**Background**

Contractors who spray steep vineyards and small orchards cannot get a tractor onto every plot. They need a battery-powered multirotor drone that carries spray liquid and applies it from the air. It travels by pick-up between several plots a day and is filled, flown and washed by two people.

**Goals**

- Carry 16 litres (16 kg) and spray it out within 8 minutes.
- Finish a tank on one charge, with a minute's flight out and another back.
- Hover with a full tank on 6 kW.
- Weigh 18.5 kg ready to fly, without liquid.
- Stay controllable enough to land if one motor fails with the tank full.
- Release the spray at least 200 mm ahead of the area swept by the rotors.
- Offer a filling opening at least 70 mm across, reachable from outside the frame.

**Constraints**

- Open: at most 1.8 m wide and 2.0 m long. On the pick-up: at most 1.2 m wide and 0.65 m high. The change takes no tools.
- The operators own chargers and 44.4 V, 10 Ah packs, each 205 x 92 x 57 mm and 2.35 kg. The aircraft uses these.
- It must survive a 2 g landing with a full tank, and a 40 N downward knock on the front of the spray gear.
- It meets dust, crop chemicals and a daily hose-down.
- Volume is 100 a year. Works cost is to stay under €8,000 without packs, and tooling under €30,000 in total.
- The maker is a small metal and plastics workshop. It cannot lay up carbon laminate, and two fitters do all assembly.

---

## What a full tank and a lost motor ask for

The pieces add up to about 21.3 kg dry, so I size for 37.3 kg at take-off, or 366 N. Each corner of a four-cornered aircraft then carries 92 N in hover.

Four single 800 mm rotors would fit the 1.8 m width with 200 mm between tips, and they would hover on less power. But when one stops, its corner has nothing left. Eight rotors on eight arms solve that. With 50 mm between tips they can be 490 mm across, for 1.5 m² of disc, but they need twice the arms, hinges and latches.

I put two opposed rotors on each of four arms. The discs cover 1.37 m², and a lost motor leaves its partner running. The cost aim favours four arms too.

## Rotor size, between power and the ground

Hover power falls as diameter grows. I estimate 6 kW with 660 mm rotors; 560 mm ones would need about 7.1 kW (6 x 660/560). At the other end, 800 mm rotors need longer arms, and folded down these would leave the blades less than 10 mm off the ground. With 660 mm rotors on a 1,250 mm diagonal it is about 90 mm, and neighbouring tips clear by 224 mm.

A pair gives 160 N at 4,600 rpm. Four pairs give 640 N, 1.7 times the take-off weight. Each motor needs about 2.9 N·m at that speed and 1.7 N·m in full hover (2.9 x 92/160). The bought 130 rpm/V outrunner parts are rated at 2.1 N·m, with 4.5 N·m peak, so no gearbox is needed.

We turn the base, bell and shaft. Two 6901 bearings carry each shaft, preloaded by a 120 N wave spring. An upper rotor pulls about 95 N, so the bearings stay loaded.

The blades are the one part made in the thousands: 1,600 a year in two hands. They justify injection moulds, in PA6-GF30. They pivot on 6 mm shoulder screws and fold by hand.

With the arms down, a rotor's axis lies 160 mm off the ground and its folded blades reach 294 mm from it. Left free to turn, they would drop onto the pick-up's bed. Eight hook and loop straps, 25 x 800 mm, are therefore to come in the box; the model does not have them yet. Each goes round a rotor's two blades and round the arm's tube, where it rests on the motor mount, and is drawn in only until the blades lie level and hang in it. Pulled tighter, it would turn them on upward, and the inner ones into the frame. The straps stay in the pick-up during flight.

## Arms that thrust holds open

Arms that fold upward would stand over 800 mm high, above the 650 mm limit, and thrust would try to fold them in flight. Mine fold down. The hinge pin lies 24 mm below the arm's axis, so thrust presses the stop faces above it together. The moment is 160 N x 281 mm = 45 N·m, which is about 1.1 kN on the faces at a 40 mm lever.

The latch therefore holds only the arm's own weight, about 5.5 N·m, or twice that in a 2 g landing. Disc springs on the pin add an estimated 4 to 5 N·m of friction, so a released arm sinks part of the way instead of dropping, and a hand pushes it on. Each hinge is shimmed to its measured stack, which costs fitting time.

Sockets and knuckles are milled from 6061. The arm is a drawn 40 x 1.5 tube, bonded and riveted into the knuckle and clamped by two milled mount halves. These also house the speed controllers.

## A flat frame from sheet

Carbon laminate would be lighter, but this shop cannot make it. Two laser-cut 7075 plates, 2 mm thick and 50 mm apart, carry the arm sockets between their horns. Where the horns are open, each plate takes 80 N on a 37 mm lever. That is 72 MPa on a 62 x 2 section, plus about 10 MPa from the arm's moment.

Posts, walls and foam strips close the middle into a box for the distribution board and flight controller. A breather keeps its barometer at outside pressure. Two of the operators' own packs lie in a folded tray on top.

## Hanging 16 litres between the legs

A central tank under the frame keeps the balance as it empties. It is rotationally moulded in HDPE with a 3 mm wall and holds about 19 litres to the brim. At 100 a year this needs only a simple mould, and all openings are cut after shrinkage.

Two PA12 bridges, bolted to the legs, carry it by eight screws. The screws float in 9 mm holes, because the tank swells and warps. An aluminium beam between the bridges carries the pump and holds the lance's rear end down; a ring on the front bridge carries the lance. This keeps their loads off the tank's skin.

The legs are 18 x 1.5 tubes in 7075, leaning 11°. At 2 g each takes 183 N, which on a 66 mm lever at the bracket gives 41 MPa. One leg taking all four shares would see 164 MPa, against a yield of roughly 500 MPa. Brackets, tees and bridges are printed in nylon powder: their shapes are awkward, and four or fewer of each per aircraft do not repay a mould.

## Spray ahead of the rotors

Nozzles under the front motors would need little structure, but they would sit in the downwash. One lance runs forward instead and puts the nozzles 1,020 mm ahead of centre. The discs end at 772 mm.

A 40 N knock bends the 18 x 1 tube by 34 N·m where it leaves its holder, or 158 MPa. That is below the roughly 275 MPa yield of 6061-T6.

Two bought tips pass 1.2 l/min each at 3 bar, so 16 litres take 6.7 minutes. The bought diaphragm pump gives 5 l/min open and 3.5 bar. Liquid runs from a sump under the tank's front through a strainer, up the tank's back to the pump and flow meter, and along a hose inside the lance. The filler leans out 45° behind the frame.

## Leads through a folding joint

Full hover draws 135 A (6,000/44.4), or 68 A through each 140 A battery plug. Each motor has its own 60 A fuse, so a fault costs one rotor. The leads run through rubber-lined ways in socket and knuckle and on along the tube. They have 33 mm of slack, and folding uses 26 mm.

## Building it and getting back in

The lower plate takes posts, sockets, leg brackets and electronics. The tank arrives complete with bridges, pump, hood and lance; the legs then pass through the bridges into their brackets, and the skids follow. Bench-built arms are pinned on and plugged in. Walls, roof, rotors and packs close the job.

For service, the roof lifts off the battery sockets, the pump comes out through the hood's hatch, and each rotor comes off whole with four screws.

## Check against the brief

- **16 litres:** met, with about 19 to the brim.
- **Emptied in 8 minutes:** 6.7 at the tips' rated flow. The pump's flow at 3 bar is to be tested.
- **One charge per tank:** to be tested. I estimate 620 of 888 Wh: 4.3 kW on average for 6.7 minutes, plus a minute at 6 kW and one at 2.6 kW.
- **6 kW hover:** to be tested. My estimate has no margin: if a pair draws over 1.5 kW at 92 N, the aircraft must get lighter or its rotors larger.
- **18.5 kg dry:** missed, at about 21.3 kg. Aluminium structure and 4.7 kg of packs are the price of this shop and of one charge per tank. Leaving out one pack would still give about 19 kg (21.3 - 2.35), so I ask the buyer: is 21.3 kg acceptable?
- **One motor lost:** to be tested. The partner gives about 95 N against 92 N needed, at 2.9 N·m against a rated 2.1 N·m, so with a full tank this is a descent and not a flight home. Three newtons are too few to steer with, so the flight controller is set to ease this corner and the one diagonally opposite to 70 N each, while the other two carry 113 N of their 160 ((366 - 2 x 70)/2). Before release, a landing on seven motors must be flown this way at full weight, away from people.
- **Spray 200 mm ahead:** met, 248 mm.
- **Filling opening:** met, 77 mm inside the basket's rim, behind the frame.
- **Open size:** met, 1.54 x 1.81 m.
- **On the pick-up:** not met until the blade straps are added to the parts list. With the folded blades strapped level it is 1.08 m wide and 0.58 m high, without tools.
- **2 g landing:** the leg tubes hold; the printed joints and the arm latches are to be tested.
- **40 N knock:** the lance tube holds; its printed ring and stand are to be tested.
- **Dust, chemicals and hosing:** not met until the centre box's breather is changed; the rest is to be tested. The motor mounts are vented and drain by weep holes, so they rely on potted controllers, varnished windings and sealed bearings. The breather is only IP54, good for splashes but not for a jet, so it must give way to an IP55 one.
- **Cost and tooling:** not costed, so both stay open. Parts and fitters' hours must be added up against €8,000, and the blade moulds, tank mould and hood tool against €30,000. Four arms, printed brackets, sheet plates, stock tube and a rotational mould help to keep both sums low.

design.py (build123d, millimetres) builds the pieces and their assembly, and ends with product, the parts list, where each made piece names the folder of its shop programs. Its other words: bodies: what moves as one, the first standing still; joins: how the copies of a body hold; joints: a tree, each at 0 in the pose drawn; stops: copies that meet at the end of a range; springs: their two ends; cables: drawn only; order: each copy with the way it comes from, and how far; show: about six seconds of the product at work; carries: the load of its use; yearly: how many are made in a year; spec: the ratings, loads, sizes and flows of such a product; drives: what moves each axis; tools: tool points with their payload; balances: it walks, flies, swims or balances. Part 1 of 4:

FILE: design.py
"""Coaxial eight-rotor crop sprayer: four folding arms, an underslung tank and a forward spray lance."""

import functools
import math

from build123d import *


# Layout: the lance points to -y and the skids run along y
ARM_Z = 465  # arm axes over the floor
MOTOR_R = 625  # rotor axes from the centre
ARM_ANGLES = (-45, 45, 135, 225)  # front right, rear right, rear left, front left
UPPER_PARK, LOWER_PARK = 20, 26
CLEAR = {3: 3.4, 4: 4.5, 5: 5.5}  # clearance holes
PITCH = {3: 0.5, 4: 0.7, 5: 0.8, 6: 1}
G18, G18_PITCH = 9.73, 0.907  # ISO 228 G1/8
G14, G14_PITCH = 13.16, 1.337  # ISO 228 G1/4

# Centre frame
PLATE_T, PLATE_GAP, PLATE_HALF, PLATE_BLEND = 2, 50, 152, 50
HORN_W, LOWER_HORN_R, UPPER_HORN_R = 62, 332, 335
LATCH_NOTCH_W, LATCH_NOTCH_R = 17, 312
FLOOR_Z, ROOF_Z = ARM_Z - PLATE_GAP / 2, ARM_Z + PLATE_GAP / 2  # inner faces of the plates
BELLY_Z, DECK_Z = FLOOR_Z - PLATE_T, ROOF_Z + PLATE_T  # their outer faces
WALL_AT, WALL_T, WALL_L = 147, 1, 254
FOAM_T, FOAM_SQUEEZE, WALL_SEAL_W = 3, 1, 4  # the foam seals of the centre box
WALL_H = PLATE_GAP - 2 * (FOAM_T - FOAM_SQUEEZE)
POST_LEG, POST_T, POST_CUT, POST_WEB, POST_BLEND = 38, 10, 20, 29, 7
POST_SCREWS = ((-5, -31), (-31, -5))
WALL_SCREW_IN, WALL_SCREW_Z = 24.5, 16
WALL_RIB, WALL_RIB_PITCH = (180, 6, 4), 56  # four screws hold a stiffening rib behind each wall
POST_WAY_D, POST_WAY_Z = 20, -12  # an arm's plugs pass through before its slit bush goes in
ARM_LEAD_D, ARM_LANE, SIGNAL_D, SIGNAL_LANE = 4.5, 2.7, 2.5, 7.2  # 12 AWG leads and signal leads, and their places in the bundle
TAP_DEEP, DRILL_DEEP = 9.5, 12  # M4 holes in posts and sockets
WALL_TAP_DEEP, WALL_DRILL_DEEP = 5.8, 7
GROMMET_AT, GROMMET_D, GROMMET_BORE = (108, 0), 20, 16
BREATHER_AT, BREATHER_HOLE, BREATHER_D, BREATHER_T = (-108, 0), 12, 20, 0.3  # keeps the sealed box, and the barometer in it, at outside pressure
LANE_R, LANES, LEAD_D = 5.5, 8, 3  # the leads that go down through the floor

# Battery bay
PACK_L, PACK_W, PACK_H, PACK_R = 205, 92, 57, 5
PACK_X, PACK_Y, PACK_PAD = 25, 48, 2
PACK_LEAD_Y, PACK_LEAD_PITCH, PACK_LEAD_Z = 74, 11, 47
TRAY_L, TRAY_W, TRAY_H, TRAY_T, TRAY_BEND, TRAY_LIFT = 237, 192, 48, 1.2, 1.5, 3
TRAY_SCREW_X, TRAY_SCREW_Y = 110.5, 84
TRAY_VENT, TRAY_VENT_PITCH, TRAY_VENT_Z = (34, 16), 46, 26
TRAY_WINDOW, TRAY_WINDOW_PITCH = (52, 58), 62  # under the packs
ROD_D, ROD_X, ROD_Z = 7, 109.5, 38
STRAP_W, STRAP_T, STRAP_SLOT = 25, 1.5, (3.5, 27)
TRAY_Z = DECK_Z + TRAY_LIFT
TRAY_FLOOR_Z = TRAY_Z + TRAY_T
PACK_Z = TRAY_FLOOR_Z + PACK_PAD
INLET_X, INLET_Y, INLET_BODY, INLET_SCREW = -122, 74, (19, 38), 25  # panel sockets of the batteries
INLET_UP, INLET_DOWN, INLET_PLUG, INLET_TONGUE, INLET_PLUG_H, INLET_PITCH = 24, 12, (35, 16), (32, 13), 14, 18
INLET_FLANGE, INLET_POST = (29, 60, 8), 40  # the sockets stand on the floor, so that the roof lifts off them
MAST_AT, MAST_H, ANTENNA_D, ANTENNA_H = (-138, 0), 70, 46, 16  # the antenna looks over the packs
AERIAL_HOLE_AT, AERIAL_HOLE_D, AERIAL_BORE = (-122, 0), 8, 4

# Electronics
BOARD_HALF, BOARD_CUT, BOARD_T, BOARD_LIFT = 76, 32, 2, 6
BOARD_SCREWS = [(s * 70, t * 25) for s in (1, -1) for t in (1, -1)]
BOARD_Z = FLOOR_Z + BOARD_LIFT
SOCKET_R, SOCKET_T, XT60_PITCH, XT60_HOLE, XT60_H, XT60_PLUG_H = 73, 10, 7.2, 4.5, 12, 8
FEED_X, FEED_Y, FEED_HOLE = (-63, -45), 12, 5  # solder eyes of the battery leads: a pair for each pack, plus at the rear
PUMP_OUT, MODULE_OUT, SENSE_OUT = (66, -6), (24, -66), (-22, -66)  # small sockets on the board
PILOT, PILOT_PAD = (68, 50, 17), 3  # flight controller and its damping pad
SIGNAL_PLUG, SIGNAL_PLUG_IN, SIGNAL_PITCH = (7, 4, 7), 4, 6  # its locking plugs
MODULE, MODULE_Y = (36, 50, 14), -112
RECEIVER, RECEIVER_AT = (46, 30, 12), (0, 90)  # under the lower plate
HORN_SEAT, WHIP_D, WHIP_L = (235, 20), 10, 70  # under the rear horns, clear of tank and skids: its two aerials, and the height sensor
RANGER, RANGER_SCREW = (48, 18, 16), 19

# Arm hinge; x runs out along the arm
FOLD_R, FOLD_DROP, FOLD_PIN, FOLD_RANGE = 344, 24, 8, 90
STOP_R = 335  # the faces that thrust presses together
SOCKET_L, SOCKET_W, SOCKET_WALL, SOCKET_HEAD, SOCKET_BLEND = 67, 50, 2.5, 8, 4.5
SOCKET_SCREW_X, SOCKET_SCREW_Y, SOCKET_BOSS = (-62, -15), 20, 4.5
NOSE_R, NOSE_FACES = 10, (19.3, -19)  # inner faces of the lugs
LUG_TOP, LUG_BACK = -6, -2  # the lugs rise along the stop face and reach back under the socket
THRUST_D, HINGE_PIN_L = 13, 60  # a sleeve slides in one lug and presses the knuckle against the other
DISC_D, DISC_BORE, DISC_T, DISC_CONE, DISC_NEST = 16, 8.2, 0.9, 0.1, 3  # DIN 2093 A 16, its cone 0.35 when free; two opposed nests brake a falling arm
DISC_STACK = 2 * (DISC_NEST * DISC_T + DISC_CONE)
SHIM_D, SHIM_T = 14, 0.5  # DIN 988; each hinge is shimmed so that its discs are squeezed 0.4 to 0.5 in all
THRUST_L = HINGE_PIN_L - SHIM_T - DISC_STACK - SOCKET_W / 2 + NOSE_FACES[1]
WAY_D, WAY_Z, WAY_BORE = 24, -2, 21  # cable way through the hinge, lined with rubber
HEAD_W, HEAD_L, HEAD_TOP, LUG_R, PAD_Z = 36, 22, 25, 8.5, 8
HEEL_X, HEEL_Z, HEEL_T, HEEL_BLEND = 3, -17, 6, 3.5
FORK_W, FORK_Z, FORK_END, FORK_BLEND = 19, -17, 19, 6.5  # the room between the bushes
SLEEVE_D, SEAT_X, SLEEVE_END = 44, 25, 58
BUSH_D, BUSH_L, BUSH_FLANGE = 10, 7.5, 15
LATCH_R, LATCH_Z, LATCH_T, LATCH_PIN, LATCH_PIN_L, LATCH_BOSS, LATCH_RANGE = 346, 20, 14, 5, 35, 6, 17
LATCH_PIN_SEAT, LATCH_PLAY = 4.97, 0.2  # an undersize reamer grips the pin; room behind the hook
LATCH_SLOT_W, LATCH_SLOT_Z, LATCH_SLOT_END, LATCH_SLOT_BLEND = LATCH_T + 0.4, 13.5, 21, 3.2
CATCH_X, CATCH_Z = STOP_R - SOCKET_HEAD - LATCH_R - LATCH_PLAY, PLATE_GAP / 2 + 0.3 - LATCH_Z  # the hook's throat, from the latch pin
HOOK_DEEP, HOOK_TOP, HOOK_NOSE, LATCH_RELIEF = 4.8, 15, 11, 3.5
TOE_X, TOE_Z, TAIL_Z, TAIL_L, LEVER_H = -9, LATCH_SLOT_Z - LATCH_Z, 3, 16.5, 31
SPRING_X, SPRING_D, SPRING_WIRE, SPRING_FLOOR, SPRING_SEAT, SPRING_FREE = 12, 5.6, 0.7, 11, 4, 20  # its middle is level with the pin, so it is not sheared
SPRING_POCKET, SPRING_COILS = 6.5, 8
SPRING_L = LATCH_Z + TAIL_Z + SPRING_SEAT - SPRING_FLOOR
TUBE_D, TUBE_WALL, RIVET_HOLE, KNUCKLE_RIVET_R = 40, 1.5, 4.1, 388

# Motor mount; the arm lies toward -x
MOUNT_D, MOUNT_H, MOUNT_FLOOR, MOUNT_WALL, MOUNT_SPLIT, MOUNT_BLEND = 76, 24, 3, 2, 0.4, 4.2
NECK_FROM, NECK_TO, NECK_W, NECK_WALL, EAR_H, EAR_BLEND, SPOT_FACE = 42, 92, 62, 3, 7, 6.5, 8
CLAMP_X, CLAMP_Y = (-54, -84), 26
MOUNT_RIVET_X, RIVET_HEAD_HOLE = -69, 8.6  # the head of a rivet in the tube clocks each half, which lifts off it
THROAT_W, THROAT_H = 26, 14
ESC, ESC_X, ESC_Z, ESC_LUG, ESC_SCREW_Y = (35, 62, 17), 4, 17.5, 2, 27.5
LAND_W, LAND_D = 22, 27  # the controller lies on this land in heat paste, and caps the bearing's hole
WEEP_D, WEEP_X = 4, 33  # wash water runs out of the mount
MOUNT_VENT_D, MOUNT_VENT_Z, MOUNT_VENT_ANGLES = 7, 9, (60, 90, 120)  # on both sides; the rotor wash blows through them over the controllers
TUBE_FROM, TUBE_TO = FOLD_R + SEAT_X, MOTOR_R - NECK_FROM

# Motor
MOTOR_D, MOTOR_H, BELL_T, BELL_Z, BELL_BEVEL = 102, 45, 2.5, 29, 4
YOKE_T, YOKE_Z, BELL_SPIGOT, BELL_BORE = 1.3, 5, 3, 97
BELL_BOSS_D, BELL_TOP = 36, 52
WINDOWS, WINDOW_R, SPOKE_W, WINDOW_BLEND = 6, (22, 44), 9, 4
VENTS, VENT_D, VENT_Z = 12, 6, 35
STATOR_D, STATOR_H, STATOR_Z, STATOR_YOKE, COIL_END, AIR_GAP, SLOTS, POLES = 90, 10, 13, 60, 4, 0.5, 36, 42
BASE_D, BASE_H, BASE_PCD, BASE_SPIGOT = 58, 6, 45, 1.5
TOWER_D, TOWER_SHOULDER, TOWER_H, TOWER_LIP = 28, 33, 39, 21.5
BEARING_BORE, BEARING_D, BEARING_W, BEARING_RING = 12, 24, 6, 15.8  # 6901
BEARING_Z = (-BASE_SPIGOT, 31.5)
WAVE_D, WAVE_BORE, WAVE_T, WAVE_H, BEARING_FLOAT = 23.6, 20.6, 0.3, 1, 0.3  # the wave spring that preloads them by more than an upper rotor pulls, as fitted; room under the sliding ring
LEAD_HOLE_D, LEAD_HOLE_R, LEAD_BUSH_BORE = 9, 22.5, 7
SHAFT_SEAT, SHAFT_HEAD, SHAFT_HEAD_H, SHAFT_SHORT, SHAFT_TAP, SHAFT_DRILL = 15, 17, 2, 0.3, 10, 14  # the seat's end is the abutment of a 6901: 14 across at least, with a corner of R0.3 at most
SHAFT_SLEEVE_D, SHAFT_HOLLOW, SHAFT_HOLLOW_L = 15, 8.5, 37
PRESS, GLUE = 0.04, 0.06  # interference and bond line, on diameter

# Rotor
HUB_D, HUB_H, HUB_END_R, HUB_STOP_D, HUB_PCD, HUB_BORE, HUB_SEAT, HUB_CBORE = 36, 10, 11, 34, 24, 13, 9, 7.5
HUB_REGISTER = SHAFT_HEAD_H + 0.1  # shuts the shaft's head in
HUB_RELIEF = 6  # holes between the screws, to save weight
PIVOT_R, PIVOT_D, PIVOT_L = 36, 6, 16  # ISO 7379 shoulder screws, in double shear between hub and plate
SLIP_T, SLIP_D, STRAP_PLATE_T, DRAG_H = 1, 20, 2, 0.8  # the last is the room for a wave washer
ROOT_T, ROOT_R = 6, 17
EYE_D, PIVOT_WASHER = 12, 1  # the bush in a blade's root, and the washer that the nut draws onto the shoulder
BLADE_GAP = 2 * SLIP_T + ROOT_T
HUB_BAR = PIVOT_L - DRAG_H - STRAP_PLATE_T - BLADE_GAP
HUB_STOP_H = BLADE_GAP - 0.4  # clear of the plate, so that the wave washers set the blades' drag
BLADE_RANGE = round(180 - math.degrees(math.asin((HUB_STOP_D / 2 + ROOT_R) / PIVOT_R)))
CAMBER = 0.035
BLADE = [  # from the pivot, leading edge, trailing edge, pitch, thickness, edge land, rise; 26 x 9.5 inch
    (9, ROOT_R, -ROOT_R, 0, ROOT_T, ROOT_T, 0), (18, 17.2, -17.2, 2, 5.6, 4.8, 0), (30, 19, -19, 10, 4.8, 3, 0),
    (45, 24, -25, 18, 4.4, 1.5, 0), (65, 30, -32, 19, 4.3, 1.1, 0.2), (91, 31, -33, 16.5, 4.2, 1, 0.6),
    (124, 29, -31, 13.5, 3.9, 1, 1.2), (164, 26, -28, 11, 3.5, 1, 2.2), (204, 22, -24, 9, 3.1, 1, 3.4),
    (242, 18, -20, 8, 2.6, 1, 4.8), (270, 14, -16.5, 7, 2.2, 1, 6), (286, 9, -12.5, 7, 1.8, 1, 6.7), (294, 3, -8, 7, 1.4, 1, 7)]

# Landing gear
LEG_D, LEG_WALL, LEG_Y, LEG_LEAN, LEG_L, LEG_FROM = 18, 1.5, 130, 11, 364, 12
THIN_WALL = 1  # skids, braces and lance
SKID_X, SKID_Z, SKID_L = 188, 16, 610
PRINT_FIT = 0.3
TEE_D, TEE_L, TEE_H, TEE_BOLT, TEE_SKID_BOLT = 24, 52, 52, 36, 18
SOLE_L, SOLE_ARC = 48, 110  # rubber under each tee
BRACKET_T, BRACKET_X, BRACKET_LOW, BRACKET_KNEE, BRACKET_EAR = 24, (55, 95), 358, 398, 13
BRACKET_MOUTH, BRACKET_BOLT, BRACKET_SCREW_X, BRACKET_WEB = 346, 361, (65, 86), 5
BRACE_Z, BRACE_IN = 414, 12
COLLAR_FROM, COLLAR_TO, COLLAR_BOLT, COLLAR_BOSS = 227, 247, 237, 17.5  # along the leg
TAB_T, TAB_W, TAB_SCREW_X, TAB_SCREW_Y, RISER_X, RISER_W = 9, 48, 104, 15, (124, 129.5), 14
TAB_HOLE, TAB_WASHER = 9, 2  # the screws float by 2, for a tank that swells or warps
RIB_W, BRIDGE_H = 10, 24
BEAM_W, BEAM_H, BEAM_WALL, BEAM_Z, BEAM_PLUG = 20, 15, 1.5, 8.5, 22  # from bridge to bridge; it carries lance, pump and hood
BEAM_L = 2 * LEG_Y - RIB_W
BEAM_BOLT_Y = (BEAM_L - BEAM_PLUG) / 2

# Tank; z = 0 on its top
TANK_Z, TANK_H, TANK_R, TANK_WALL, TANK_EDGE = 264, 188, 207, 3, 14
TANK_PROFILE = [(150, -TANK_H, 80), (199, -118, 150), (TANK_R, 0, TANK_EDGE)]
FLUTE_X, FLUTE_R, GAUGE_Y, GAUGE_R, FLUTE_BLEND = 156, 34, -222, 30, 6  # flutes for the legs, and the sight groove
BEADS, BEAD_AT, BEAD_L, BEAD_W, BEAD_DEEP, BEAD_SLOPE = 6, 77, 86, 20, 5, 45  # stiffen the top
INSERT_L, INSERT_HOLE = 8, 10
TANK_INSERT_D, TANK_INSERT_L, TANK_INSERT_RIM, TANK_INSERT_UP = 16, 13, 25, 2  # blind bosses, welded into holes that are drilled after the tank has shrunk
PROBE_AT, PROBE_L = (48, 30), 35  # in the floor
PORT_D, PORT_FLANGE, PORT_H, FLANGE_T, WELD_GAP = 22, 34, 12, 3, 0.4
PORT_L = PORT_H + TANK_WALL
SUMP_Y, SUMP_D, SUMP_H, SUMP_FLANGE = -90, 38, 26, 46  # in front, where the liquid runs in forward flight; deep enough to tap its outlet
SUMP_SPIGOT, SUMP_BORE, SUMP_FLAT, OUTLET_DROP = 28, 20, 17, 16
STRAINER_Y, STRAINER_D, STRAINER_PORT, STRAINER_FOOT, STRAINER_SCREW = 100, 28, 34, 4, (20, -20)  # under the floor's rear edge
BOWL_FROM, BOWL_TO, TAP_AT, TAP_L, TAP_PLUG = 14, 66, 20, 58, 12
BOWL_THREAD, BOWL_PITCH, BOWL_IN = 22, 1.5, 8
SPOUT_W, SPOUT_FROM, SPOUT_TO, SPOUT_BLEND, SPOUT_NOSE = 112, 141, 224, 30, 12  # carries the filler out behind the frame
FILLER_LEAN, FILLER_SEAT = 45, 52.5  # from upright; up the spout's face
FILLER_D, FILLER_PITCH, FILLER_WAIST, FILLER_BORE, FILLER_FLANGE, FILLER_H, FILLER_THREAD = 90, 3, 86, 80, 94, 56, 12
BASKET_RIM, BASKET_SEAT, BASKET_H = 83, 3, 55
CAP_D, CAP_H, CAP_TOP, CAP_VENT, CAP_RELIEF = 102, 17, 3, 6, 5
CAP_FLUTES, CAP_FLUTE_R, CAP_FLUTE_DEEP = 12, 12, 3
CAP_SEAL, CAP_SQUEEZE = 3, 0.9

# Hood and what it hides; z = 0 on the tank's top
HOOD_RIM, HOOD_TOP, HOOD_T, HOOD_FLAT, HOOD_ARC = -3, 71, 1.55, 125, 80.5  # its inside; the wall is a 2 mm sheet, drawn thin
CHANNEL_W, CHANNEL_Z, CHANNEL_END, CHANNEL_DRAFT, CHANNEL_BLEND = 44, 26, -98, 8, 8
HOOD_SLOT_X, HOOD_SLOT_W, HOOD_LANCE_HOLE, HOOD_RING_HOLE = (124, 137), 22, 28, (36, 28, 6)
HOOD_GAP, HOOD_HOSE_GAP = 3, (80, 152)  # it is notched for the spout, and beside that for the suction hose
HATCH = [(40, -79, 10), (72, -36, 10), (72, 106, 22)]  # right half of the opening over pump and hoses
LID, LID_T = [(48, -86, 10), (90, -52, 10), (90, 34, 10), (78, 112, 26)], 1.5
DECK_LIFT, DECK_T, DECK_RIVETS = BEAM_Z + BEAM_H / 2, 2, (-48, 21, 99)
DECK_TOP = DECK_LIFT + DECK_T
PILLARS, PILLAR_L = [(82, 26), (-82, 26), (74, -52), (-74, -52)], 50
PUMP_Y, PUMP_PORT, PUMP_MOTOR_Z, PUMP_BELL_D, PUMP_SCREWS = 60, 38, 27, 46, [(x, y) for x in (-54, 15) for y in (-27, 27)]
PUMP_FOOT, CLINCH_HOLE = 6, 5.4
METER_Y, METER_L, METER_FOOT, METER_SCREW = -9, 46, 4, 20
COMPASS, COMPASS_AT = (30, 20, 8), (48, -42)  # 160 below the heavy leads
STAND_Y, STAND_L, STAND_W = -72, 20, 32  # leaves the fingers 30 to plug the lance's hose into the meter
SUCTION_D, DELIVERY_D, HOSE_BEND = 12, 8, 26
RISER_AT, HOSE_KNEE, HOSE_TURN_Y = (66, 203), (142, -112), 126  # the suction hose climbs the tank's back

# Lance
LANCE_Z, LANCE_END, LANCE_FROM = 309, -1020, STAND_Y + STAND_L / 2
HOLDER_D, HOLDER_L, HOLDER_COLLAR, HOLDER_COLLAR_L, HOLDER_DIMPLE = 24, 108, 29, 22, (4.5, 1.5)
RING_Y, RING_D, RING_L, RING_POST = -136, 32, 22, 24  # carries the holder just behind its collar
NOSE_D, NOSE_BACK, NOSE_FRONT, NOSE_SOCKET = 26, 22, 13, 20
BAR_D, BAR_WALL, BAR_L, PASSAGE = 16, 3, 112, 6
BAR_THREAD, BAR_PITCH, BAR_END, BAR_IN = 14, 1, 13, 10  # M14 x 1 into the elbows
ELBOW_X, ELBOW, ELBOW_LOW, ELBOW_PORT, ELBOW_R = 64, (20, 20, 45), -19, 17, 4
ELBOW_BOSS_D, ELBOW_BOSS_L, ELBOW_TAP, ELBOW_DRILL = 19, 8, 12, 14
NOZZLE_L, NOZZLE_D, TIP_L, TIP_D, TIP_FLANGE = 35, 22, 16, 12, (15, 2)
NOZZLE_THREAD, NOZZLE_PITCH, NOZZLE_THREAD_L = 17.46, 1.588, 7  # 11/16 inch, 16 to the inch

UP, DOWN = (Align.CENTER, Align.CENTER, Align.MIN), (Align.CENTER, Align.CENTER, Align.MAX)
SIDES = (1, -1)


def outline(corners, plane=Plane.XY):
    """A flat face through corners (x, y), or (x, y, radius) where one is rounded."""
    points, edges, ends = [Vector(c[0], c[1]) for c in corners], [], []
    for k, corner in enumerate(corners):
        here = points[k]
        back, on = (points[k - 1] - here).normalized(), (points[(k + 1) % len(points)] - here).normalized()
        half = math.radians(back.get_angle(on)) / 2
        radius = corner[2] if len(corner) > 2 else 0
        reach = radius / math.tan(half)
        ends.append((here + back * reach, here + (back + on).normalized() * (radius / math.sin(half) - radius) if radius else None, here + on * reach))
    for (start, middle, end), following in zip(ends, ends[1:] + ends[:1]):
        if middle is not None:
            edges.append(Edge.make_three_point_arc(start, middle, end))
        if (following[0] - end).length > 1e-6:
            edges.append(Edge.make_line(end, following[0]))
    return plane * Face(Wire(edges))


def inset(corners, wall):
    """The rounded corners of a convex outline, one wall further in."""
    points, moved = [Vector(c[0], c[1]) for c in corners], []
    for k, here in enumerate(points):
        back, on = (points[k - 1] - here).normalized(), (points[(k + 1) % len(points)] - here).normalized()
        point = here + (back + on).normalized() * wall / math.sin(math.radians(back.get_angle(on)) / 2)
        moved.append((point.X, point.Y, corners[k][2] - wall))
    return moved


def turned(corners, mode=Mode.ADD):
    """Revolves a half section (r, z) about z."""
    revolve(outline(corners, Plane.XZ), Axis.Z, mode=mode)


def rod(at, way, d, length, mode=Mode.ADD):
    with Locations(Plane(at, z_dir=way)):
        Cylinder(d / 2, length, align=UP, mode=mode)


def hole(at, way, d, depth):
    rod(at, way, d, depth, Mode.SUBTRACT)


def tapped(at, way, d, thread, depth, pitch=None):
    """A blind tapped hole: the thread at its major diameter, then the core drill and its point."""
    core = round(d - (pitch or PITCH[d]), 1) / 2
    hole(at, way, d, thread)
    revolve(outline([(0, 0), (core, 0), (core, depth), (0, depth + core * math.tan(math.radians(20)))], Plane(at, z_dir=way) * Rot(90, 0, 0)), Axis(at, way), mode=Mode.SUBTRACT)


def turn(point, degrees):
    c, s = math.cos(math.radians(degrees)), math.sin(math.radians(degrees))
    return (point[0] * c - point[1] * s, point[0] * s + point[1] * c, *point[2:])


def both_sides(corners):
    """An outline from its right half."""
    return corners + [(-x, *rest) for x, *rest in reversed(corners)]


def ring(radius, count, start=0):
    return [turn((radius, 0), start + 360 * k / count) for k in range(count)]


def on_leg(along, out=0):
    """(x, z) of a point beside the right legs' axis, measured from the skid's centre."""
    x, z = turn((out, along), LEG_LEAN)
    return SKID_X + x, SKID_Z + z


SOCKET_SCREWS = [(x, s * SOCKET_SCREW_Y) for x in SOCKET_SCREW_X for s in SIDES]
FRAME_SCREWS = [turn((WALL_AT + x, WALL_AT + y), a - 45) for a in ARM_ANGLES for x, y in POST_SCREWS] + [turn((STOP_R + x, y), a) for a in ARM_ANGLES for x, y in SOCKET_SCREWS]
BRACKET_SCREWS = [(s * x, t * LEG_Y) for t in SIDES for s in SIDES for x in BRACKET_SCREW_X]
TRAY_SCREWS = [(s * TRAY_SCREW_X, t * TRAY_SCREW_Y) for s in SIDES for t in SIDES]
INLET_SCREWS = [(INLET_X, s * INLET_Y + t * INLET_SCREW) for s in SIDES for t in SIDES]
WALL_SCREWS = [(s * (WALL_AT - WALL_SCREW_IN), t * WALL_SCREW_Z) for s in SIDES for t in SIDES]
RIB_SCREWS = [((k - 1.5) * WALL_RIB_PITCH, 0) for k in range(4)]
TAB_SCREWS = [(s * TAB_SCREW_X, t * LEG_Y + u * TAB_SCREW_Y) for s in SIDES for t in SIDES for u in SIDES]
METER_NUTS = [(s * METER_SCREW, METER_Y) for s in SIDES]
PUMP_NUTS = [(x, PUMP_Y + y) for x, y in PUMP_SCREWS]
STRAINER_SCREWS = [(s * STRAINER_SCREW[0], STRAINER_Y + STRAINER_SCREW[1]) for s in SIDES]
TANK_INSERTS = [Pos(x, y) for x, y in TAB_SCREWS] + [Pos(x, y, -TANK_H) * Rot(180, 0, 0) for x, y in STRAINER_SCREWS]
SPOUT_FACE = Pos(0, SPOUT_TO, SPOUT_NOSE / 2 - TANK_EDGE) * Rot(-FILLER_LEAN, 0, 0) * Pos(0, -FILLER_SEAT)
WHIPS = [turn((HORN_SEAT[0], -s * HORN_SEAT[1]), a) for s, a in zip(SIDES, ARM_ANGLES[1:3])]
RANGER_SCREWS = [turn((HORN_SEAT[0] + s * RANGER_SCREW, HORN_SEAT[1]), ARM_ANGLES[1]) for s in SIDES]
MOTOR_SOCKETS = [(turn((SOCKET_R, s * SOCKET_T), a), a + 90) for a in ARM_ANGLES for s in SIDES]
BASE_SCREWS, HUB_SCREWS = ring(BASE_PCD / 2, 4, 45), ring(HUB_PCD / 2, 4, 45)
MOUNT_VENTS = [Vector(turn((1, 0), s * angle)) for s in SIDES for angle in MOUNT_VENT_ANGLES]


# Centre frame

def plate_outline(horn, notch=()):
    root = PLATE_HALF * math.sqrt(2) - HORN_W / 2
    corners = [(root, -HORN_W / 2, PLATE_BLEND), (horn, -HORN_W / 2, 4), *notch, (horn, HORN_W / 2, 4), (root, HORN_W / 2, PLATE_BLEND)]
    return outline([turn(c, a) for a in ARM_ANGLES for c in corners])


def make_lower_plate():
    with BuildPart() as plate:
        extrude(plate_outline(LOWER_HORN_R), PLATE_T)
        for places, d in ((FRAME_SCREWS + WHIPS, CLEAR[4]), (BRACKET_SCREWS, CLEAR[5]), (BOARD_SCREWS + INLET_SCREWS + RANGER_SCREWS, CLEAR[3]), ([GROMMET_AT], GROMMET_D),
                          ([BREATHER_AT], BREATHER_HOLE)):
            with Locations(*places):
                Hole(d / 2)
    return plate.part


def make_upper_plate():
    side = LATCH_NOTCH_W / 2
    with BuildPart() as plate:
        extrude(plate_outline(UPPER_HORN_R, [(UPPER_HORN_R, -side, 1), (LATCH_NOTCH_R, -side, 3), (LATCH_NOTCH_R, side, 3), (UPPER_HORN_R, side, 1)]), PLATE_T)
        for places, d in ((FRAME_SCREWS + [(PACK_X + x, y) for x, y in TRAY_SCREWS], CLEAR[4]), ([MAST_AT], CLEAR[5]), ([AERIAL_HOLE_AT], AERIAL_HOLE_D)):
            with Locations(*places):
                Hole(d / 2)
        with BuildSketch():
            with Locations(*[(INLET_X, s * INLET_Y) for s in SIDES]):
                RectangleRounded(INLET_BODY[0] + 1, INLET_BODY[1] + 1, 2)
        extrude(amount=PLATE_T, mode=Mode.SUBTRACT)
    return plate.part


def make_corner_post():
    """The origin is the corner where the walls' inner faces would meet."""
    web = POST_WEB - POST_T
    with BuildPart() as post:
        extrude(outline([(0, -POST_CUT), (-POST_CUT, 0), (-POST_LEG, 0, 1), (-POST_LEG, -POST_T, 3), (-web, -POST_T, POST_BLEND), (-POST_T, -web, POST_BLEND),
                         (-POST_T, -POST_LEG, 3), (0, -POST_LEG, 1)]), PLATE_GAP / 2, both=True)
        hole((0, 0, POST_WAY_Z), (-1, -1, 0), POST_WAY_D, 2 * POST_LEG)
        for s in SIDES:
            for x, y in POST_SCREWS:
                tapped((x, y, s * PLATE_GAP / 2), (0, 0, -s), 4, TAP_DEEP, DRILL_DEEP)
            tapped((0, -WALL_SCREW_IN, s * WALL_SCREW_Z), (-1, 0, 0), 3, WALL_TAP_DEEP, WALL_DRILL_DEEP)
            tapped((-WALL_SCREW_IN, 0, s * WALL_SCREW_Z), (0, -1, 0), 3, WALL_TAP_DEEP, WALL_DRILL_DEEP)
    return post.part


def make_side_wall():
    with BuildPart() as wall:
        with BuildSketch():
            RectangleRounded(WALL_L, WALL_H, 1.5)
            with Locations(*WALL_SCREWS, *RIB_SCREWS):
                Circle(CLEAR[3] / 2, mode=Mode.SUBTRACT)
        extrude(amount=WALL_T)
    return wall.part


def make_wall_rib():
    """z = 0 on the wall's inner face."""
    with BuildPart() as rib:
        Box(*WALL_RIB, align=DOWN)
        with Locations(*RIB_SCREWS):
            Hole(3 / 2)
    return rib.part


def make_battery_tray():
    inner, outer, bend = TRAY_W / 2, TRAY_W / 2 + TRAY_T, TRAY_BEND + TRAY_T
    with BuildPart() as tray:
        extrude(outline([(-outer, TRAY_H), (-outer, 0, bend), (outer, 0, bend), (outer, TRAY_H), (inner, TRAY_H), (inner, TRAY_T, TRAY_BEND),
                         (-inner, TRAY_T, TRAY_BEND), (-inner, TRAY_H)], Plane.YZ), TRAY_L / 2, both=True)
        fillet(tray.edges().filter_by(Axis.Y).group_by(Axis.Z)[-1], 6)
        with BuildSketch(Plane.XZ):
            with Locations((0, TRAY_VENT_Z)):
                with GridLocations(TRAY_VENT_PITCH, 0, 4, 1):
                    SlotOverall(*TRAY_VENT)
            with Locations(*[(s * ROD_X, ROD_Z) for s in SIDES]):
                Circle(CLEAR[4] / 2)
        extrude(amount=TRAY_W, both=True, mode=Mode.SUBTRACT)
        with BuildSketch():
            with Locations(*TRAY_SCREWS):
                Circle(CLEAR[4] / 2)
            with Locations(*[(s * (PACK_L + STRAP_SLOT[0]) / 2, t * PACK_Y) for s in SIDES for t in SIDES]):
                RectangleRounded(*STRAP_SLOT, 0.8)
            with GridLocations(TRAY_WINDOW_PITCH, 2 * PACK_Y, 3, 2):
                RectangleRounded(*TRAY_WINDOW, 8)
        extrude(amount=TRAY_T, mode=Mode.SUBTRACT)
    return tray.part


def make_tray_rod():
    with BuildPart() as bar:
        Cylinder(ROD_D / 2, TRAY_W, align=UP)
        tapped((0, 0, 0), (0, 0, 1), 4, TAP_DEEP, DRILL_DEEP)
        tapped((0, 0, TRAY_W), (0, 0, -1), 4, TAP_DEEP, DRILL_DEEP)
    return bar.part


def board_corners():
    return [turn(c, 90 * k) for k in range(4) for c in ((BOARD_HALF, BOARD_HALF - BOARD_CUT), (BOARD_HALF - BOARD_CUT, BOARD_HALF))]


def make_power_board():
    with BuildPart() as board:
        extrude(outline(board_corners()), BOARD_T)
        with Locations(*BOARD_SCREWS):
            Hole(3.2 / 2)
        with Locations(*[(x, s * FEED_Y) for x in FEED_X for s in SIDES]):
            Hole(FEED_HOLE / 2)
        with Locations(*[Location(at, angle) * Pos(s * XT60_PITCH / 2, 0) for at, angle in MOTOR_SOCKETS for s in SIDES]):
            Hole(XT60_HOLE / 2)
    return board.part


# Arm

def make_arm_socket():
    """The origin lies on the arm's axis, in the stop face."""
    half, pin, inner = SOCKET_W / 2, FOLD_R - STOP_R, SOCKET_W / 2 - SOCKET_WALL
    rear, front = SOCKET_SCREW_X
    boss = SOCKET_SCREW_Y - SOCKET_BOSS
    side = [(-SOCKET_L - 1, boss), (rear + 1.5, boss, SOCKET_BOSS), (rear + 10, inner, SOCKET_BLEND), (front - 10, inner, SOCKET_BLEND), (front - 1.5, boss, SOCKET_BOSS), (-SOCKET_HEAD, boss, SOCKET_BLEND)]
    with BuildPart() as socket:
        with Locations((-SOCKET_L / 2, 0, 0)):
            Box(SOCKET_L, SOCKET_W, PLATE_GAP)
        extrude(outline(side + [(c[0], -c[1], *c[2:]) for c in reversed(side)]), PLATE_GAP, both=True, mode=Mode.SUBTRACT)
        nose = [(LUG_BACK, -FOLD_DROP - NOSE_R), (pin + NOSE_R, -FOLD_DROP - NOSE_R, NOSE_R), (pin + NOSE_R, LUG_TOP, NOSE_R), (LUG_BACK, LUG_TOP)]
        for s, face in zip(SIDES, NOSE_FACES):
            extrude(outline(nose, Plane.XZ.offset(-face)), half - abs(face), (0, s, 0))
            for x, y in SOCKET_SCREWS:
                tapped((x, y, s * PLATE_GAP / 2), (0, 0, -s), 4, TAP_DEEP, DRILL_DEEP)
        hole((pin, -half, -FOLD_DROP), (0, 1, 0), FOLD_PIN + 0.05, SOCKET_W)
        hole((0, 0, WAY_Z), (-1, 0, 0), WAY_D, SOCKET_HEAD + SOCKET_BLEND)
        hole((pin, half, -FOLD_DROP), (0, -1, 0), THRUST_D, half - NOSE_FACES[0])
    return socket.part


def make_arm_knuckle():
    """The origin lies on the arm's axis, over the hinge pin."""
    stop, pin, latch = STOP_R - FOLD_R, -FOLD_DROP, LATCH_R - FOLD_R
    heel_centre = Vector(HEEL_X - HEEL_BLEND, pin - math.sqrt((LUG_R + HEEL_BLEND) ** 2 - (HEEL_X - HEEL_BLEND) ** 2))
    lug_end = Vector(0, pin) + (heel_centre - Vector(0, pin)).normalized() * LUG_R
    with BuildPart() as knuckle:
        with BuildSketch(Plane.XZ):
            with BuildLine():
                Polyline((HEEL_X, heel_centre.Y), (HEEL_X, pin + HEEL_Z), (HEEL_X + HEEL_T, pin + HEEL_Z), (HEAD_L, -HEAD_TOP), (HEAD_L, HEAD_TOP),
                         (stop, HEAD_TOP), (stop, PAD_Z), (-LUG_R, PAD_Z - 6), (-LUG_R, pin))
                RadiusArc((-LUG_R, pin), lug_end, -LUG_R)
                RadiusArc(lug_end, (HEEL_X, heel_centre.Y), HEEL_BLEND)
            make_face()
        extrude(amount=HEAD_W / 2, both=True)
        rod((HEAD_L, 0, 0), (1, 0, 0), SLEEVE_D, SLEEVE_END - HEAD_L)
        hole((SEAT_X, 0, 0), (1, 0, 0), TUBE_D + 0.15, SLEEVE_END)
        chamfer(knuckle.faces().sort_by(Axis.X)[-1].inner_wires()[0].edges(), 0.5)
        hole((stop, 0, WAY_Z), (1, 0, 0), WAY_D, SLEEVE_END)
        hole((0, -HEAD_W, pin), (0, 1, 0), BUSH_D, 2 * HEAD_W)
        hole((latch, -HEAD_W, LATCH_Z), (0, 1, 0), LATCH_PIN_SEAT, 2 * HEAD_W)
        hole((KNUCKLE_RIVET_R - FOLD_R, 0, -SLEEVE_D), (0, 0, 1), RIVET_HOLE, 2 * SLEEVE_D)
        side, end = LATCH_SLOT_W / 2, latch + LATCH_SLOT_END
        extrude(outline([(stop, -side), (end, -side, LATCH_SLOT_BLEND), (end, side, LATCH_SLOT_BLEND), (stop, side)], Plane.XY.offset(LATCH_SLOT_Z)), HEAD_TOP, mode=Mode.SUBTRACT)
        hole((latch + SPRING_X, 0, SPRING_FLOOR), (0, 0, 1), SPRING_POCKET, HEAD_TOP)
        fork = [(stop, -FORK_W / 2), (FORK_END, -FORK_W / 2, FORK_BLEND), (FORK_END, FORK_W / 2, FORK_BLEND), (stop, FORK_W / 2)]
        extrude(outline(fork, Plane.XY.offset(FORK_Z)), pin + HEEL_Z - FORK_Z, mode=Mode.SUBTRACT)
    return knuckle.part


def make_arm_latch():
    """The origin is its pin. The hook rides over the socket's head and drops behind it; the thumb pushes the lever outward.
    Shut, its toe stands on the floor of the knuckle's slot, and open, its heel does."""
    boss, low, lean = LATCH_BOSS, CATCH_Z - HOOK_DEEP, math.radians(LATCH_RANGE)
    heel, tip, tail = (TOE_Z + boss * math.sin(lean)) / math.cos(lean), -math.hypot(CATCH_X, CATCH_Z), TAIL_Z + SPRING_SEAT + 2.5
    foot = [(TOE_X, CATCH_Z, 2), (TOE_X, TOE_Z), (-boss, TOE_Z), (0, -boss, boss), (boss, heel), (boss, TAIL_Z, 2)]
    lever = [(TAIL_L, TAIL_Z), (TAIL_L, tail, 1.5), (8, tail + 2, 3), (15.5, LEVER_H, 2), (10.5, LEVER_H + 1.5, 2), (2, HOOK_TOP - 3, 4)]
    hook = [(CATCH_X + 4, HOOK_TOP, 10), (CATCH_X - HOOK_NOSE + 4, HOOK_TOP, 3), (CATCH_X - HOOK_NOSE, CATCH_Z - 1, 1.5), (tip - 3, low, 1), (tip, low), (CATCH_X, CATCH_Z)]
    with BuildPart() as latch:
        extrude(outline(foot + lever + hook, Plane.XZ), LATCH_T / 2, both=True)
        hole((CATCH_X + LATCH_RELIEF / 2, -LATCH_T, CATCH_Z), (0, 1, 0), LATCH_RELIEF, 2 * LATCH_T)  # relief in the hook's throat
        hole((0, -LATCH_T, 0), (0, 1, 0), LATCH_PIN + 0.05, 2 * LATCH_T)
        hole((SPRING_X, 0, TAIL_Z), (0, 0, 1), SPRING_POCKET, SPRING_SEAT)
    return latch.part


def tube(d, wall, length, holes=()):
    """A tube along z; holes are (z, diameter, direction) and go through both walls."""
    with BuildPart() as piece:
        with BuildSketch():
            Circle(d / 2)
            Circle(d / 2 - wall, mode=Mode.SUBTRACT)
        extrude(amount=length)
        for z, size, way in holes:
            hole(Vector(0, 0, z) - Vector(way) * d, way, size, 2 * d)
    return piece.part


TUBE_HOLES = [(r - TUBE_FROM, RIVET_HOLE, (1, 0, 0)) for r in (KNUCKLE_RIVET_R, MOTOR_R + MOUNT_RIVET_X)]
LEG_HOLES = [(along - LEG_FROM, CLEAR[4], (0, 1, 0)) for along in (TEE_BOLT, COLLAR_BOLT, BRACKET_BOLT)]  # on the neutral axis when the legs splay
SKID_HOLES = [(SKID_L / 2 + s * (LEG_Y - TEE_SKID_BOLT), CLEAR[4], (1, 0, 0)) for s in SIDES]
BRACE_L = 2 * (BRACKET_X[0] + BRACE_IN)
LANCE_L = LANCE_FROM - LANCE_END - NOSE_BACK
LANCE_HOLES = [(LANCE_L - NOSE_SOCKET / 2, 4.1, (1, 0, 0))]


def make_latch_spring():
    return tube(SPRING_D, SPRING_WIRE, SPRING_L)


def make_hinge_sleeve():
    return tube(THRUST_D - 0.05, (THRUST_D - FOLD_PIN - 0.1) / 2, THRUST_L)


def make_arm_tube():
    return tube(TUBE_D, TUBE_WALL, TUBE_TO - TUBE_FROM, TUBE_HOLES)


def make_mount_half():
    """The origin is where rotor axis and arm axis cross. Two of these, face to face, clamp the tube."""
    with BuildPart() as mount:
        with BuildSketch(Plane.XY.offset(MOUNT_SPLIT)) as plan:
            with BuildLine():
                side = NECK_W / 2
                angle = math.degrees(math.atan2(side, -NECK_FROM) - math.acos(MOUNT_D / 2 / math.hypot(NECK_FROM, side)))
                upper, lower = turn((MOUNT_D / 2, 0), angle), turn((MOUNT_D / 2, 0), -angle)
                Polyline(upper, (-NECK_FROM, side), (-NECK_FROM, -side), lower)
                ThreePointArc(lower, (MOUNT_D / 2, 0), upper)
            make_face()
        extrude(amount=MOUNT_H - MOUNT_SPLIT)
        with BuildSketch(Plane.YZ.offset(-NECK_FROM)) as neck:
            Circle(SLEEVE_D / 2)
            Rectangle(NECK_W, 2 * EAR_H)
            fillet([v for v in neck.vertices() if abs(v.X) < NECK_W / 2 - 1 and abs(abs(v.Y) - EAR_H) < 0.01], EAR_BLEND)
            Circle(TUBE_D / 2, mode=Mode.SUBTRACT)
            split(bisect_by=Plane.XZ.offset(-MOUNT_SPLIT), keep=Keep.BOTTOM)
        extrude(amount=NECK_FROM - NECK_TO)
        with BuildSketch() as room:
            add(plan.sketch_local)
            offset(amount=-MOUNT_WALL)
            split(bisect_by=Plane.YZ.offset(NECK_WALL - NECK_FROM))
            fillet(room.vertices().group_by(Axis.X)[0], 6)
        extrude(amount=ESC_Z, mode=Mode.SUBTRACT)
        with BuildSketch() as deep:
            add(room.sketch_local)
            Rectangle(LAND_W, MOUNT_D, mode=Mode.SUBTRACT)
            Circle(LAND_D / 2, mode=Mode.SUBTRACT)
            fillet([v for v in deep.vertices() if abs(abs(v.X) - LAND_W / 2) < 0.01], MOUNT_BLEND)
        extrude(amount=MOUNT_H - MOUNT_FLOOR, mode=Mode.SUBTRACT)
        with Locations((-NECK_FROM + NECK_WALL / 2, 0, 0)):
            Box(NECK_WALL, THROAT_W, THROAT_H, align=UP, mode=Mode.SUBTRACT)
        top, down = MOUNT_H, (0, 0, -1)
        hole((0, 0, top), down, TOWER_D + 0.1, BASE_SPIGOT + BEARING_FLOAT)
        hole((0, 0, top), down, TOWER_LIP, MOUNT_H - ESC_Z)  # this rim keeps the lower bearing in
        hole((-LEAD_HOLE_R, 0, top), down, LEAD_HOLE_D, MOUNT_FLOOR)
        hole((MOUNT_RIVET_X, 0, top), down, RIVET_HEAD_HOLE, MOUNT_H)
        for x, y in BASE_SCREWS:
            hole((x, y, top), down, CLEAR[4], MOUNT_FLOOR)
        for x in CLAMP_X:
            for y, d in ((CLAMP_Y, CLEAR[4]), (-CLAMP_Y, 4)):
                hole((x, y, EAR_H), (0, 0, 1), SPOT_FACE, MOUNT_H)
                hole((x, y, EAR_H), down, d, EAR_H)
        for s in SIDES:
            hole((ESC_X, s * ESC_SCREW_Y, top), down, 3, MOUNT_H - ESC_Z)
            hole((s * WEEP_X, 0, top), down, WEEP_D, MOUNT_FLOOR)
        for outward in MOUNT_VENTS:
            hole((0, 0, MOUNT_VENT_Z), outward, MOUNT_VENT_D, MOUNT_D)
    return mount.part


# Motor and rotor

def make_motor_base():
    tower, seat, low, top = TOWER_D / 2, BEARING_D / 2 + 0.01, -BASE_SPIGOT, BEARING_Z[1] + BEARING_W
    with BuildPart() as base:
        turned([(seat, low + 0.3), (seat + 0.3, low), (tower, low), (tower, 0), (BASE_D / 2, 0), (BASE_D / 2, BASE_H), (TOWER_SHOULDER / 2, BASE_H), (TOWER_SHOULDER / 2, STATOR_Z),
                (tower, STATOR_Z), (tower, TOWER_H - 0.5), (tower - 0.5, TOWER_H), (TOWER_LIP / 2, TOWER_H), (TOWER_LIP / 2, top), (seat, top)])
        for x, y in BASE_SCREWS:
            hole((x, y, 0), (0, 0, 1), 4, BASE_H)
        hole((-LEAD_HOLE_R, 0, 0), (0, 0, 1), LEAD_HOLE_D, BASE_H)
    return base.part


SHAFT_SLEEVE_L = BEARING_Z[1] - BEARING_Z[0] - BEARING_W
SPACER_D, SPACER_L = BEARING_D - 0.1, SHAFT_SLEEVE_L - WAVE_H


def make_bearing_spacer():
    return tube(SPACER_D, (SPACER_D - TOWER_LIP) / 2, SPACER_L)


def make_shaft_sleeve():
    """Between the inner rings, so that the shaft screw does not clamp through the balls."""
    return tube(SHAFT_SLEEVE_D, (SHAFT_SLEEVE_D - BEARING_BORE - 0.1) / 2, SHAFT_SLEEVE_L)


SPIGOT_D = MOTOR_D - 2 * YOKE_T - GLUE


def make_motor_bell():
    outer, inner, roof = MOTOR_D / 2, BELL_BORE / 2, MOTOR_H - BELL_T
    with BuildPart() as bell:
        turned([(SHAFT_SEAT / 2, roof), (inner - BELL_BEVEL + 1, roof), (inner, roof - BELL_BEVEL + 1), (inner, BELL_Z - BELL_SPIGOT), (SPIGOT_D / 2, BELL_Z - BELL_SPIGOT), (SPIGOT_D / 2, BELL_Z),
                (outer, BELL_Z), (outer, MOTOR_H - BELL_BEVEL), (outer - BELL_BEVEL, MOTOR_H), (BELL_BOSS_D / 2, MOTOR_H), (BELL_BOSS_D / 2, BELL_TOP), (SHAFT_SEAT / 2, BELL_TOP)])
        with BuildSketch(Plane.XY.offset(roof)) as windows:
            Circle(WINDOW_R[1])
            Circle(WINDOW_R[0], mode=Mode.SUBTRACT)
            with PolarLocations(outer / 2, WINDOWS):
                Rectangle(outer, SPOKE_W, mode=Mode.SUBTRACT)
            fillet(windows.vertices(), WINDOW_BLEND)
        extrude(amount=BELL_T, mode=Mode.SUBTRACT)
        for x, y in ring(1, VENTS, 180 / VENTS):
            hole((x * outer, y * outer, VENT_Z), (-x, -y, 0), VENT_D, 4)
        for x, y in HUB_SCREWS:
            hole((x, y, roof), (0, 0, 1), 4, BELL_TOP - roof)
    return bell.part


SHAFT_END, SHAFT_SHOULDER = BEARING_Z[0] + SHAFT_SHORT, BEARING_Z[1] + BEARING_W


def make_motor_shaft():
    journal, seat, head, top = BEARING_BORE / 2, (SHAFT_SEAT + PRESS) / 2, SHAFT_HEAD / 2, BELL_TOP + SHAFT_HEAD_H
    with BuildPart() as shaft:
        turned([(0, SHAFT_END), (journal - 0.5, SHAFT_END), (journal, SHAFT_END + 0.5), (journal, SHAFT_SHOULDER), (seat - 0.3, SHAFT_SHOULDER), (seat, SHAFT_SHOULDER + 1),
                (seat, BELL_TOP), (head, BELL_TOP), (head, top - 0.4), (head - 0.4, top), (0, top)])
        hole((0, 0, top), (0, 0, -1), SHAFT_HOLLOW, SHAFT_HOLLOW_L)
        tapped((0, 0, SHAFT_END), (0, 0, 1), 5, SHAFT_TAP, SHAFT_DRILL)
    return shaft.part


def hub_outline(waist):
    """A lozenge round the rotor axis and both blade pivots."""
    angle = math.degrees(math.acos((waist / 2 - HUB_END_R) / PIVOT_R))
    tip = waist / 2 / math.cos(math.radians(angle))
    side = waist / 2 / math.sin(math.radians(angle))
    return outline([(tip, 0, HUB_END_R), (0, side, waist / 2), (-tip, 0, HUB_END_R), (0, -side, waist / 2)])


def make_blade_hub():
    with BuildPart() as hub:
        Cylinder(HUB_STOP_D / 2, HUB_H - HUB_BAR, align=UP)
        extrude(Pos(0, 0, HUB_H - HUB_BAR) * hub_outline(HUB_D), HUB_BAR)
        rod((0, 0, HUB_H), (0, 0, 1), HUB_STOP_D, HUB_STOP_H)  # the folded blades stop against this
        Hole(HUB_BORE / 2)
        hole((0, 0, 0), (0, 0, 1), SHAFT_HEAD + 0.1, HUB_REGISTER)
        for x, y in HUB_SCREWS:
            hole((x, y, 0), (0, 0, 1), CLEAR[4], HUB_SEAT)
            hole((x, y, HUB_SEAT), (0, 0, 1), HUB_CBORE, HUB_H + HUB_STOP_H)
        with PolarLocations(HUB_PCD / 2, len(HUB_SCREWS)):
            Hole(HUB_RELIEF / 2)
        for s in SIDES:
            hole((s * PIVOT_R, 0, 0), (0, 0, 1), PIVOT_D, HUB_H)
    return hub.part


def make_hub_plate():
    """The hub screws pass through it, so that a rotor comes off whole."""
    with BuildPart() as plate:
        extrude(hub_outline(HUB_D), STRAP_PLATE_T)
        with Locations(*HUB_SCREWS):
            Hole(HUB_CBORE / 2)
        with Locations(*[(s * PIVOT_R, 0) for s in SIDES]):
            Hole(PIVOT_D / 2)
    return plate.part

def blade_line(row, face, hand):
    """Points across the blade from leading to trailing edge; face is 1 on top, -1 below and 0 on the camber line."""
    x, lead, trail, pitch, thick, land, rise = row
    points = []
    for u in (0, 0.04, 0.12, 0.25, 0.4, 0.55, 0.7, 0.85, 1):
        y, airfoil = lead + (trail - lead) * u, 1 - land / thick
        camber = CAMBER * (lead - trail) * airfoil * (4 * u * (1 - u) - 0.6)
        full = land + (thick - land) * 2.6 * math.sqrt(u) * (1 - u)
        points.append(Vector(x, hand * y, rise + y * math.tan(math.radians(pitch)) + camber + face * full / 2))
    return points


def blade_section(row, hand):
    top, bottom = blade_line(row, 1, hand), blade_line(row, -1, hand)[::-1]
    steps = list(range(len(top)))
    return Face(Wire([Edge.make_spline(top, parameters=steps), Edge.make_line(top[-1], bottom[0]), Edge.make_spline(bottom, parameters=steps), Edge.make_line(bottom[-1], top[0])]))


@functools.cache
def blade(hand):
    """The origin is its pivot. hand 1 turns anticlockwise, seen from above."""
    shank = BLADE[0][0]
    with BuildPart() as piece:
        loft([blade_section(row, hand) for row in BLADE])
        extrude(outline([(shank, ROOT_R), (-ROOT_R, ROOT_R, ROOT_R - 1.2), (-ROOT_R, -ROOT_R, ROOT_R - 1.2), (shank, -ROOT_R)]), ROOT_T / 2, both=True)
        hole((0, 0, -ROOT_T), (0, 0, 1), EYE_D - PRESS, 2 * ROOT_T)
    return piece.part


def make_blade_ccw():
    return blade(1)


def make_blade_cw():
    return blade(-1)


# Landing gear

def make_leg():
    return tube(LEG_D, LEG_WALL, LEG_L, LEG_HOLES)


def make_skid():
    return tube(LEG_D, THIN_WALL, SKID_L, SKID_HOLES)


def make_leg_brace():
    return tube(LEG_D, THIN_WALL, BRACE_L)


def make_skid_tee():
    """The origin is on the skid's axis; the leg stands along z."""
    with BuildPart() as tee:
        rod((0, -TEE_L / 2, 0), (0, 1, 0), TEE_D, TEE_L)
        chamfer(tee.edges().filter_by(GeomType.CIRCLE), 1)
        turned([(0, 0), (TEE_D / 2 - 0.2, 0), (TEE_D / 2 - 0.2, TEE_H - 1), (TEE_D / 2 - 1.2, TEE_H), (0, TEE_H)])
        extrude(outline([(-TEE_L / 2 + 2, 0), (TEE_L / 2 - 2, 0), (TEE_L / 2 - 2, 10), (9, 28), (-9, 28), (-TEE_L / 2 + 2, 10)], Plane.YZ), 2, both=True)  # gussets
        for at, way in (((0, -TEE_D / 2, TEE_BOLT), (0, 1, 0)), ((-TEE_D / 2, -TEE_SKID_BOLT, 0), (1, 0, 0))):
            rod(at, way, 10, TEE_D)
            hole(at, way, CLEAR[4], TEE_D)
        hole((0, -TEE_L, 0), (0, 1, 0), LEG_D + PRINT_FIT, 2 * TEE_L)
        hole((0, 0, LEG_FROM), (0, 0, 1), LEG_D + PRINT_FIT, TEE_H)
    return tee.part


def make_leg_bracket():
    """Drawn for the right side; the origin is on the lower plate's underside, on the centre line."""
    inner, outer = BRACKET_X
    top, low, knee = 0, BRACKET_LOW - BELLY_Z, BRACKET_KNEE - BELLY_Z
    at = lambda along, out=0: (on_leg(along, out)[0], on_leg(along, out)[1] - BELLY_Z)
    end, (lean_x, lean_z) = LEG_FROM + LEG_L, turn((0, 1), LEG_LEAN)
    with BuildPart() as bracket:
        extrude(outline([(inner, top), (inner, low, 10), at(BRACKET_MOUTH, -BRACKET_EAR), (*at(BRACKET_MOUTH, BRACKET_EAR), 2), (*at(end + 5, BRACKET_EAR), 6), (outer, knee + 4, 10), (outer, top)], Plane.XZ),
                BRACKET_T / 2, both=True)
        for s in SIDES:
            pocket = [(inner + 5, knee + 2, 3), (inner + 5, low + 5, 6), (*at(BRACKET_MOUTH + 5, -BRACKET_EAR - 2), 3), (*at(end + 2, -BRACKET_EAR - 2), 3), (outer - 5, knee + 2, 3)]
            upper = [(inner + BRACE_IN + 3, -13, 3), (inner + BRACE_IN + 3, knee + 6, 3), (outer - 5, knee + 6, 3), (outer - 5, -13, 3)]
            for corners in (pocket, upper):
                extrude(outline(corners, Plane.XZ.offset(s * BRACKET_WEB / 2)), BRACKET_T, (0, -s, 0), mode=Mode.SUBTRACT)
        hole((at(end)[0], 0, at(end)[1]), (-lean_x, 0, -lean_z), LEG_D + PRINT_FIT, end - BRACKET_MOUTH)
        hole((at(BRACKET_BOLT)[0], -BRACKET_T, at(BRACKET_BOLT)[1]), (0, 1, 0), CLEAR[4], 2 * BRACKET_T)
        hole((inner, 0, BRACE_Z - BELLY_Z), (1, 0, 0), LEG_D + PRINT_FIT, BRACE_IN)
        for x in BRACKET_SCREW_X:
            hole((x, 0, 0), (0, 0, -1), 6, INSERT_HOLE + 1)
    return bracket.part


def make_tank_clamp():
    """A bridge between two legs, from which the tank hangs. The origin is on the tank's top, between those legs."""
    lean, foot = Vector(turn((0, 1), LEG_LEAN)[0], 0, turn((0, 1), LEG_LEAN)[1]), Vector(SKID_X, 0, SKID_Z - TANK_Z)
    bolt, (inner, outer), rib = foot + lean * COLLAR_BOLT, RISER_X, RIB_W / 2
    low, plug = bolt.Z + 3, 2 * BEAM_WALL + PRINT_FIT
    with BuildPart() as clamp:
        rod(foot + lean * COLLAR_FROM, lean, TEE_D, COLLAR_TO - COLLAR_FROM)
        rod(bolt - Vector(0, TEE_D / 2), (0, 1, 0), 10, COLLAR_BOSS + TEE_D / 2)
        extrude(outline([(inner, low), (outer + 8, low), (outer + 6, -5), (outer, TAB_T + 6), (TAB_SCREW_X + 6, BRIDGE_H, 8), (0, BRIDGE_H), (0, 0), (inner, 0)], Plane.XZ), rib, both=True)
        extrude(outline([(inner, -RISER_W / 2), (outer + 4, -RISER_W / 2), (outer + 4, RISER_W / 2), (inner, RISER_W / 2)], Plane.XY.offset(low)), TAB_T - low)
        extrude(outline([(TAB_SCREW_X - 9, -TAB_W / 2, 8), (TAB_SCREW_X + 10, -TAB_W / 2, 8), (outer + 3, -RISER_W / 2 - 1), (outer + 3, RISER_W / 2 + 1), (TAB_SCREW_X + 10, TAB_W / 2, 8),
                         (TAB_SCREW_X - 9, TAB_W / 2, 8)]), TAB_T)
        hole(foot, lean, LEG_D + PRINT_FIT, LEG_L)
        hole(bolt, (0, -1, 0), CLEAR[4], TEE_D)
        hole(bolt, (0, 1, 0), 5, COLLAR_BOSS)
        for s in SIDES:
            hole((TAB_SCREW_X, s * TAB_SCREW_Y, 0), (0, 0, 1), TAB_HOLE, TAB_T)
        with Locations((TAB_SCREW_X, 0, 0)):
            Box(TANK_INSERT_RIM + 5, TAB_W, TANK_INSERT_UP, align=UP, mode=Mode.SUBTRACT)  # seat of the tank's bosses
        mirror(about=Plane.YZ)
        with BuildSketch(Plane.XZ.offset(-rib)):
            with Locations((0, BEAM_Z)):
                RectangleRounded(BEAM_W - plug, BEAM_H - plug, 1.5)
        extrude(amount=-BEAM_PLUG)
        chamfer(clamp.faces().sort_by(Axis.Y)[-1].edges(), 0.8)
        hole((-BEAM_W, LEG_Y - BEAM_BOLT_Y, BEAM_Z), (1, 0, 0), CLEAR[4], 2 * BEAM_W)
    return clamp.part


def make_tank_yoke():
    """The front bridge, with a ring for the lance.."""
    front, axis = RING_Y + LEG_Y - RING_L / 2, LANCE_Z - TANK_Z
    with BuildPart() as yoke:
        add(make_tank_clamp())
        with Locations((0, RING_Y + LEG_Y, 0)):
            Box(RING_POST, RING_L, axis, align=UP)
        rod((0, front, axis), (0, 1, 0), RING_D, RING_L)
        hole((0, front, axis), (0, 1, 0), HOLDER_D + PRINT_FIT, RING_L)
        chamfer([e for e in yoke.edges().filter_by(GeomType.CIRCLE) if abs(e.radius - (HOLDER_D + PRINT_FIT) / 2) < 0.01], 1)
    return yoke.part


def make_deck_beam():
    """Along y, about its own middle.."""
    with BuildPart() as beam:
        with BuildSketch(Plane.XZ):
            Rectangle(BEAM_W, BEAM_H)
            Rectangle(BEAM_W - 2 * BEAM_WALL, BEAM_H - 2 * BEAM_WALL, mode=Mode.SUBTRACT)
        extrude(amount=BEAM_L / 2, both=True)
        for y in (-BEAM_BOLT_Y, STAND_Y, BEAM_BOLT_Y):
            hole((-BEAM_W, y, 0), (1, 0, 0), CLEAR[4], 2 * BEAM_W)
        for y in DECK_RIVETS:
            hole((0, y, 0), (0, 0, 1), RIVET_HOLE, BEAM_H)
    return beam.part
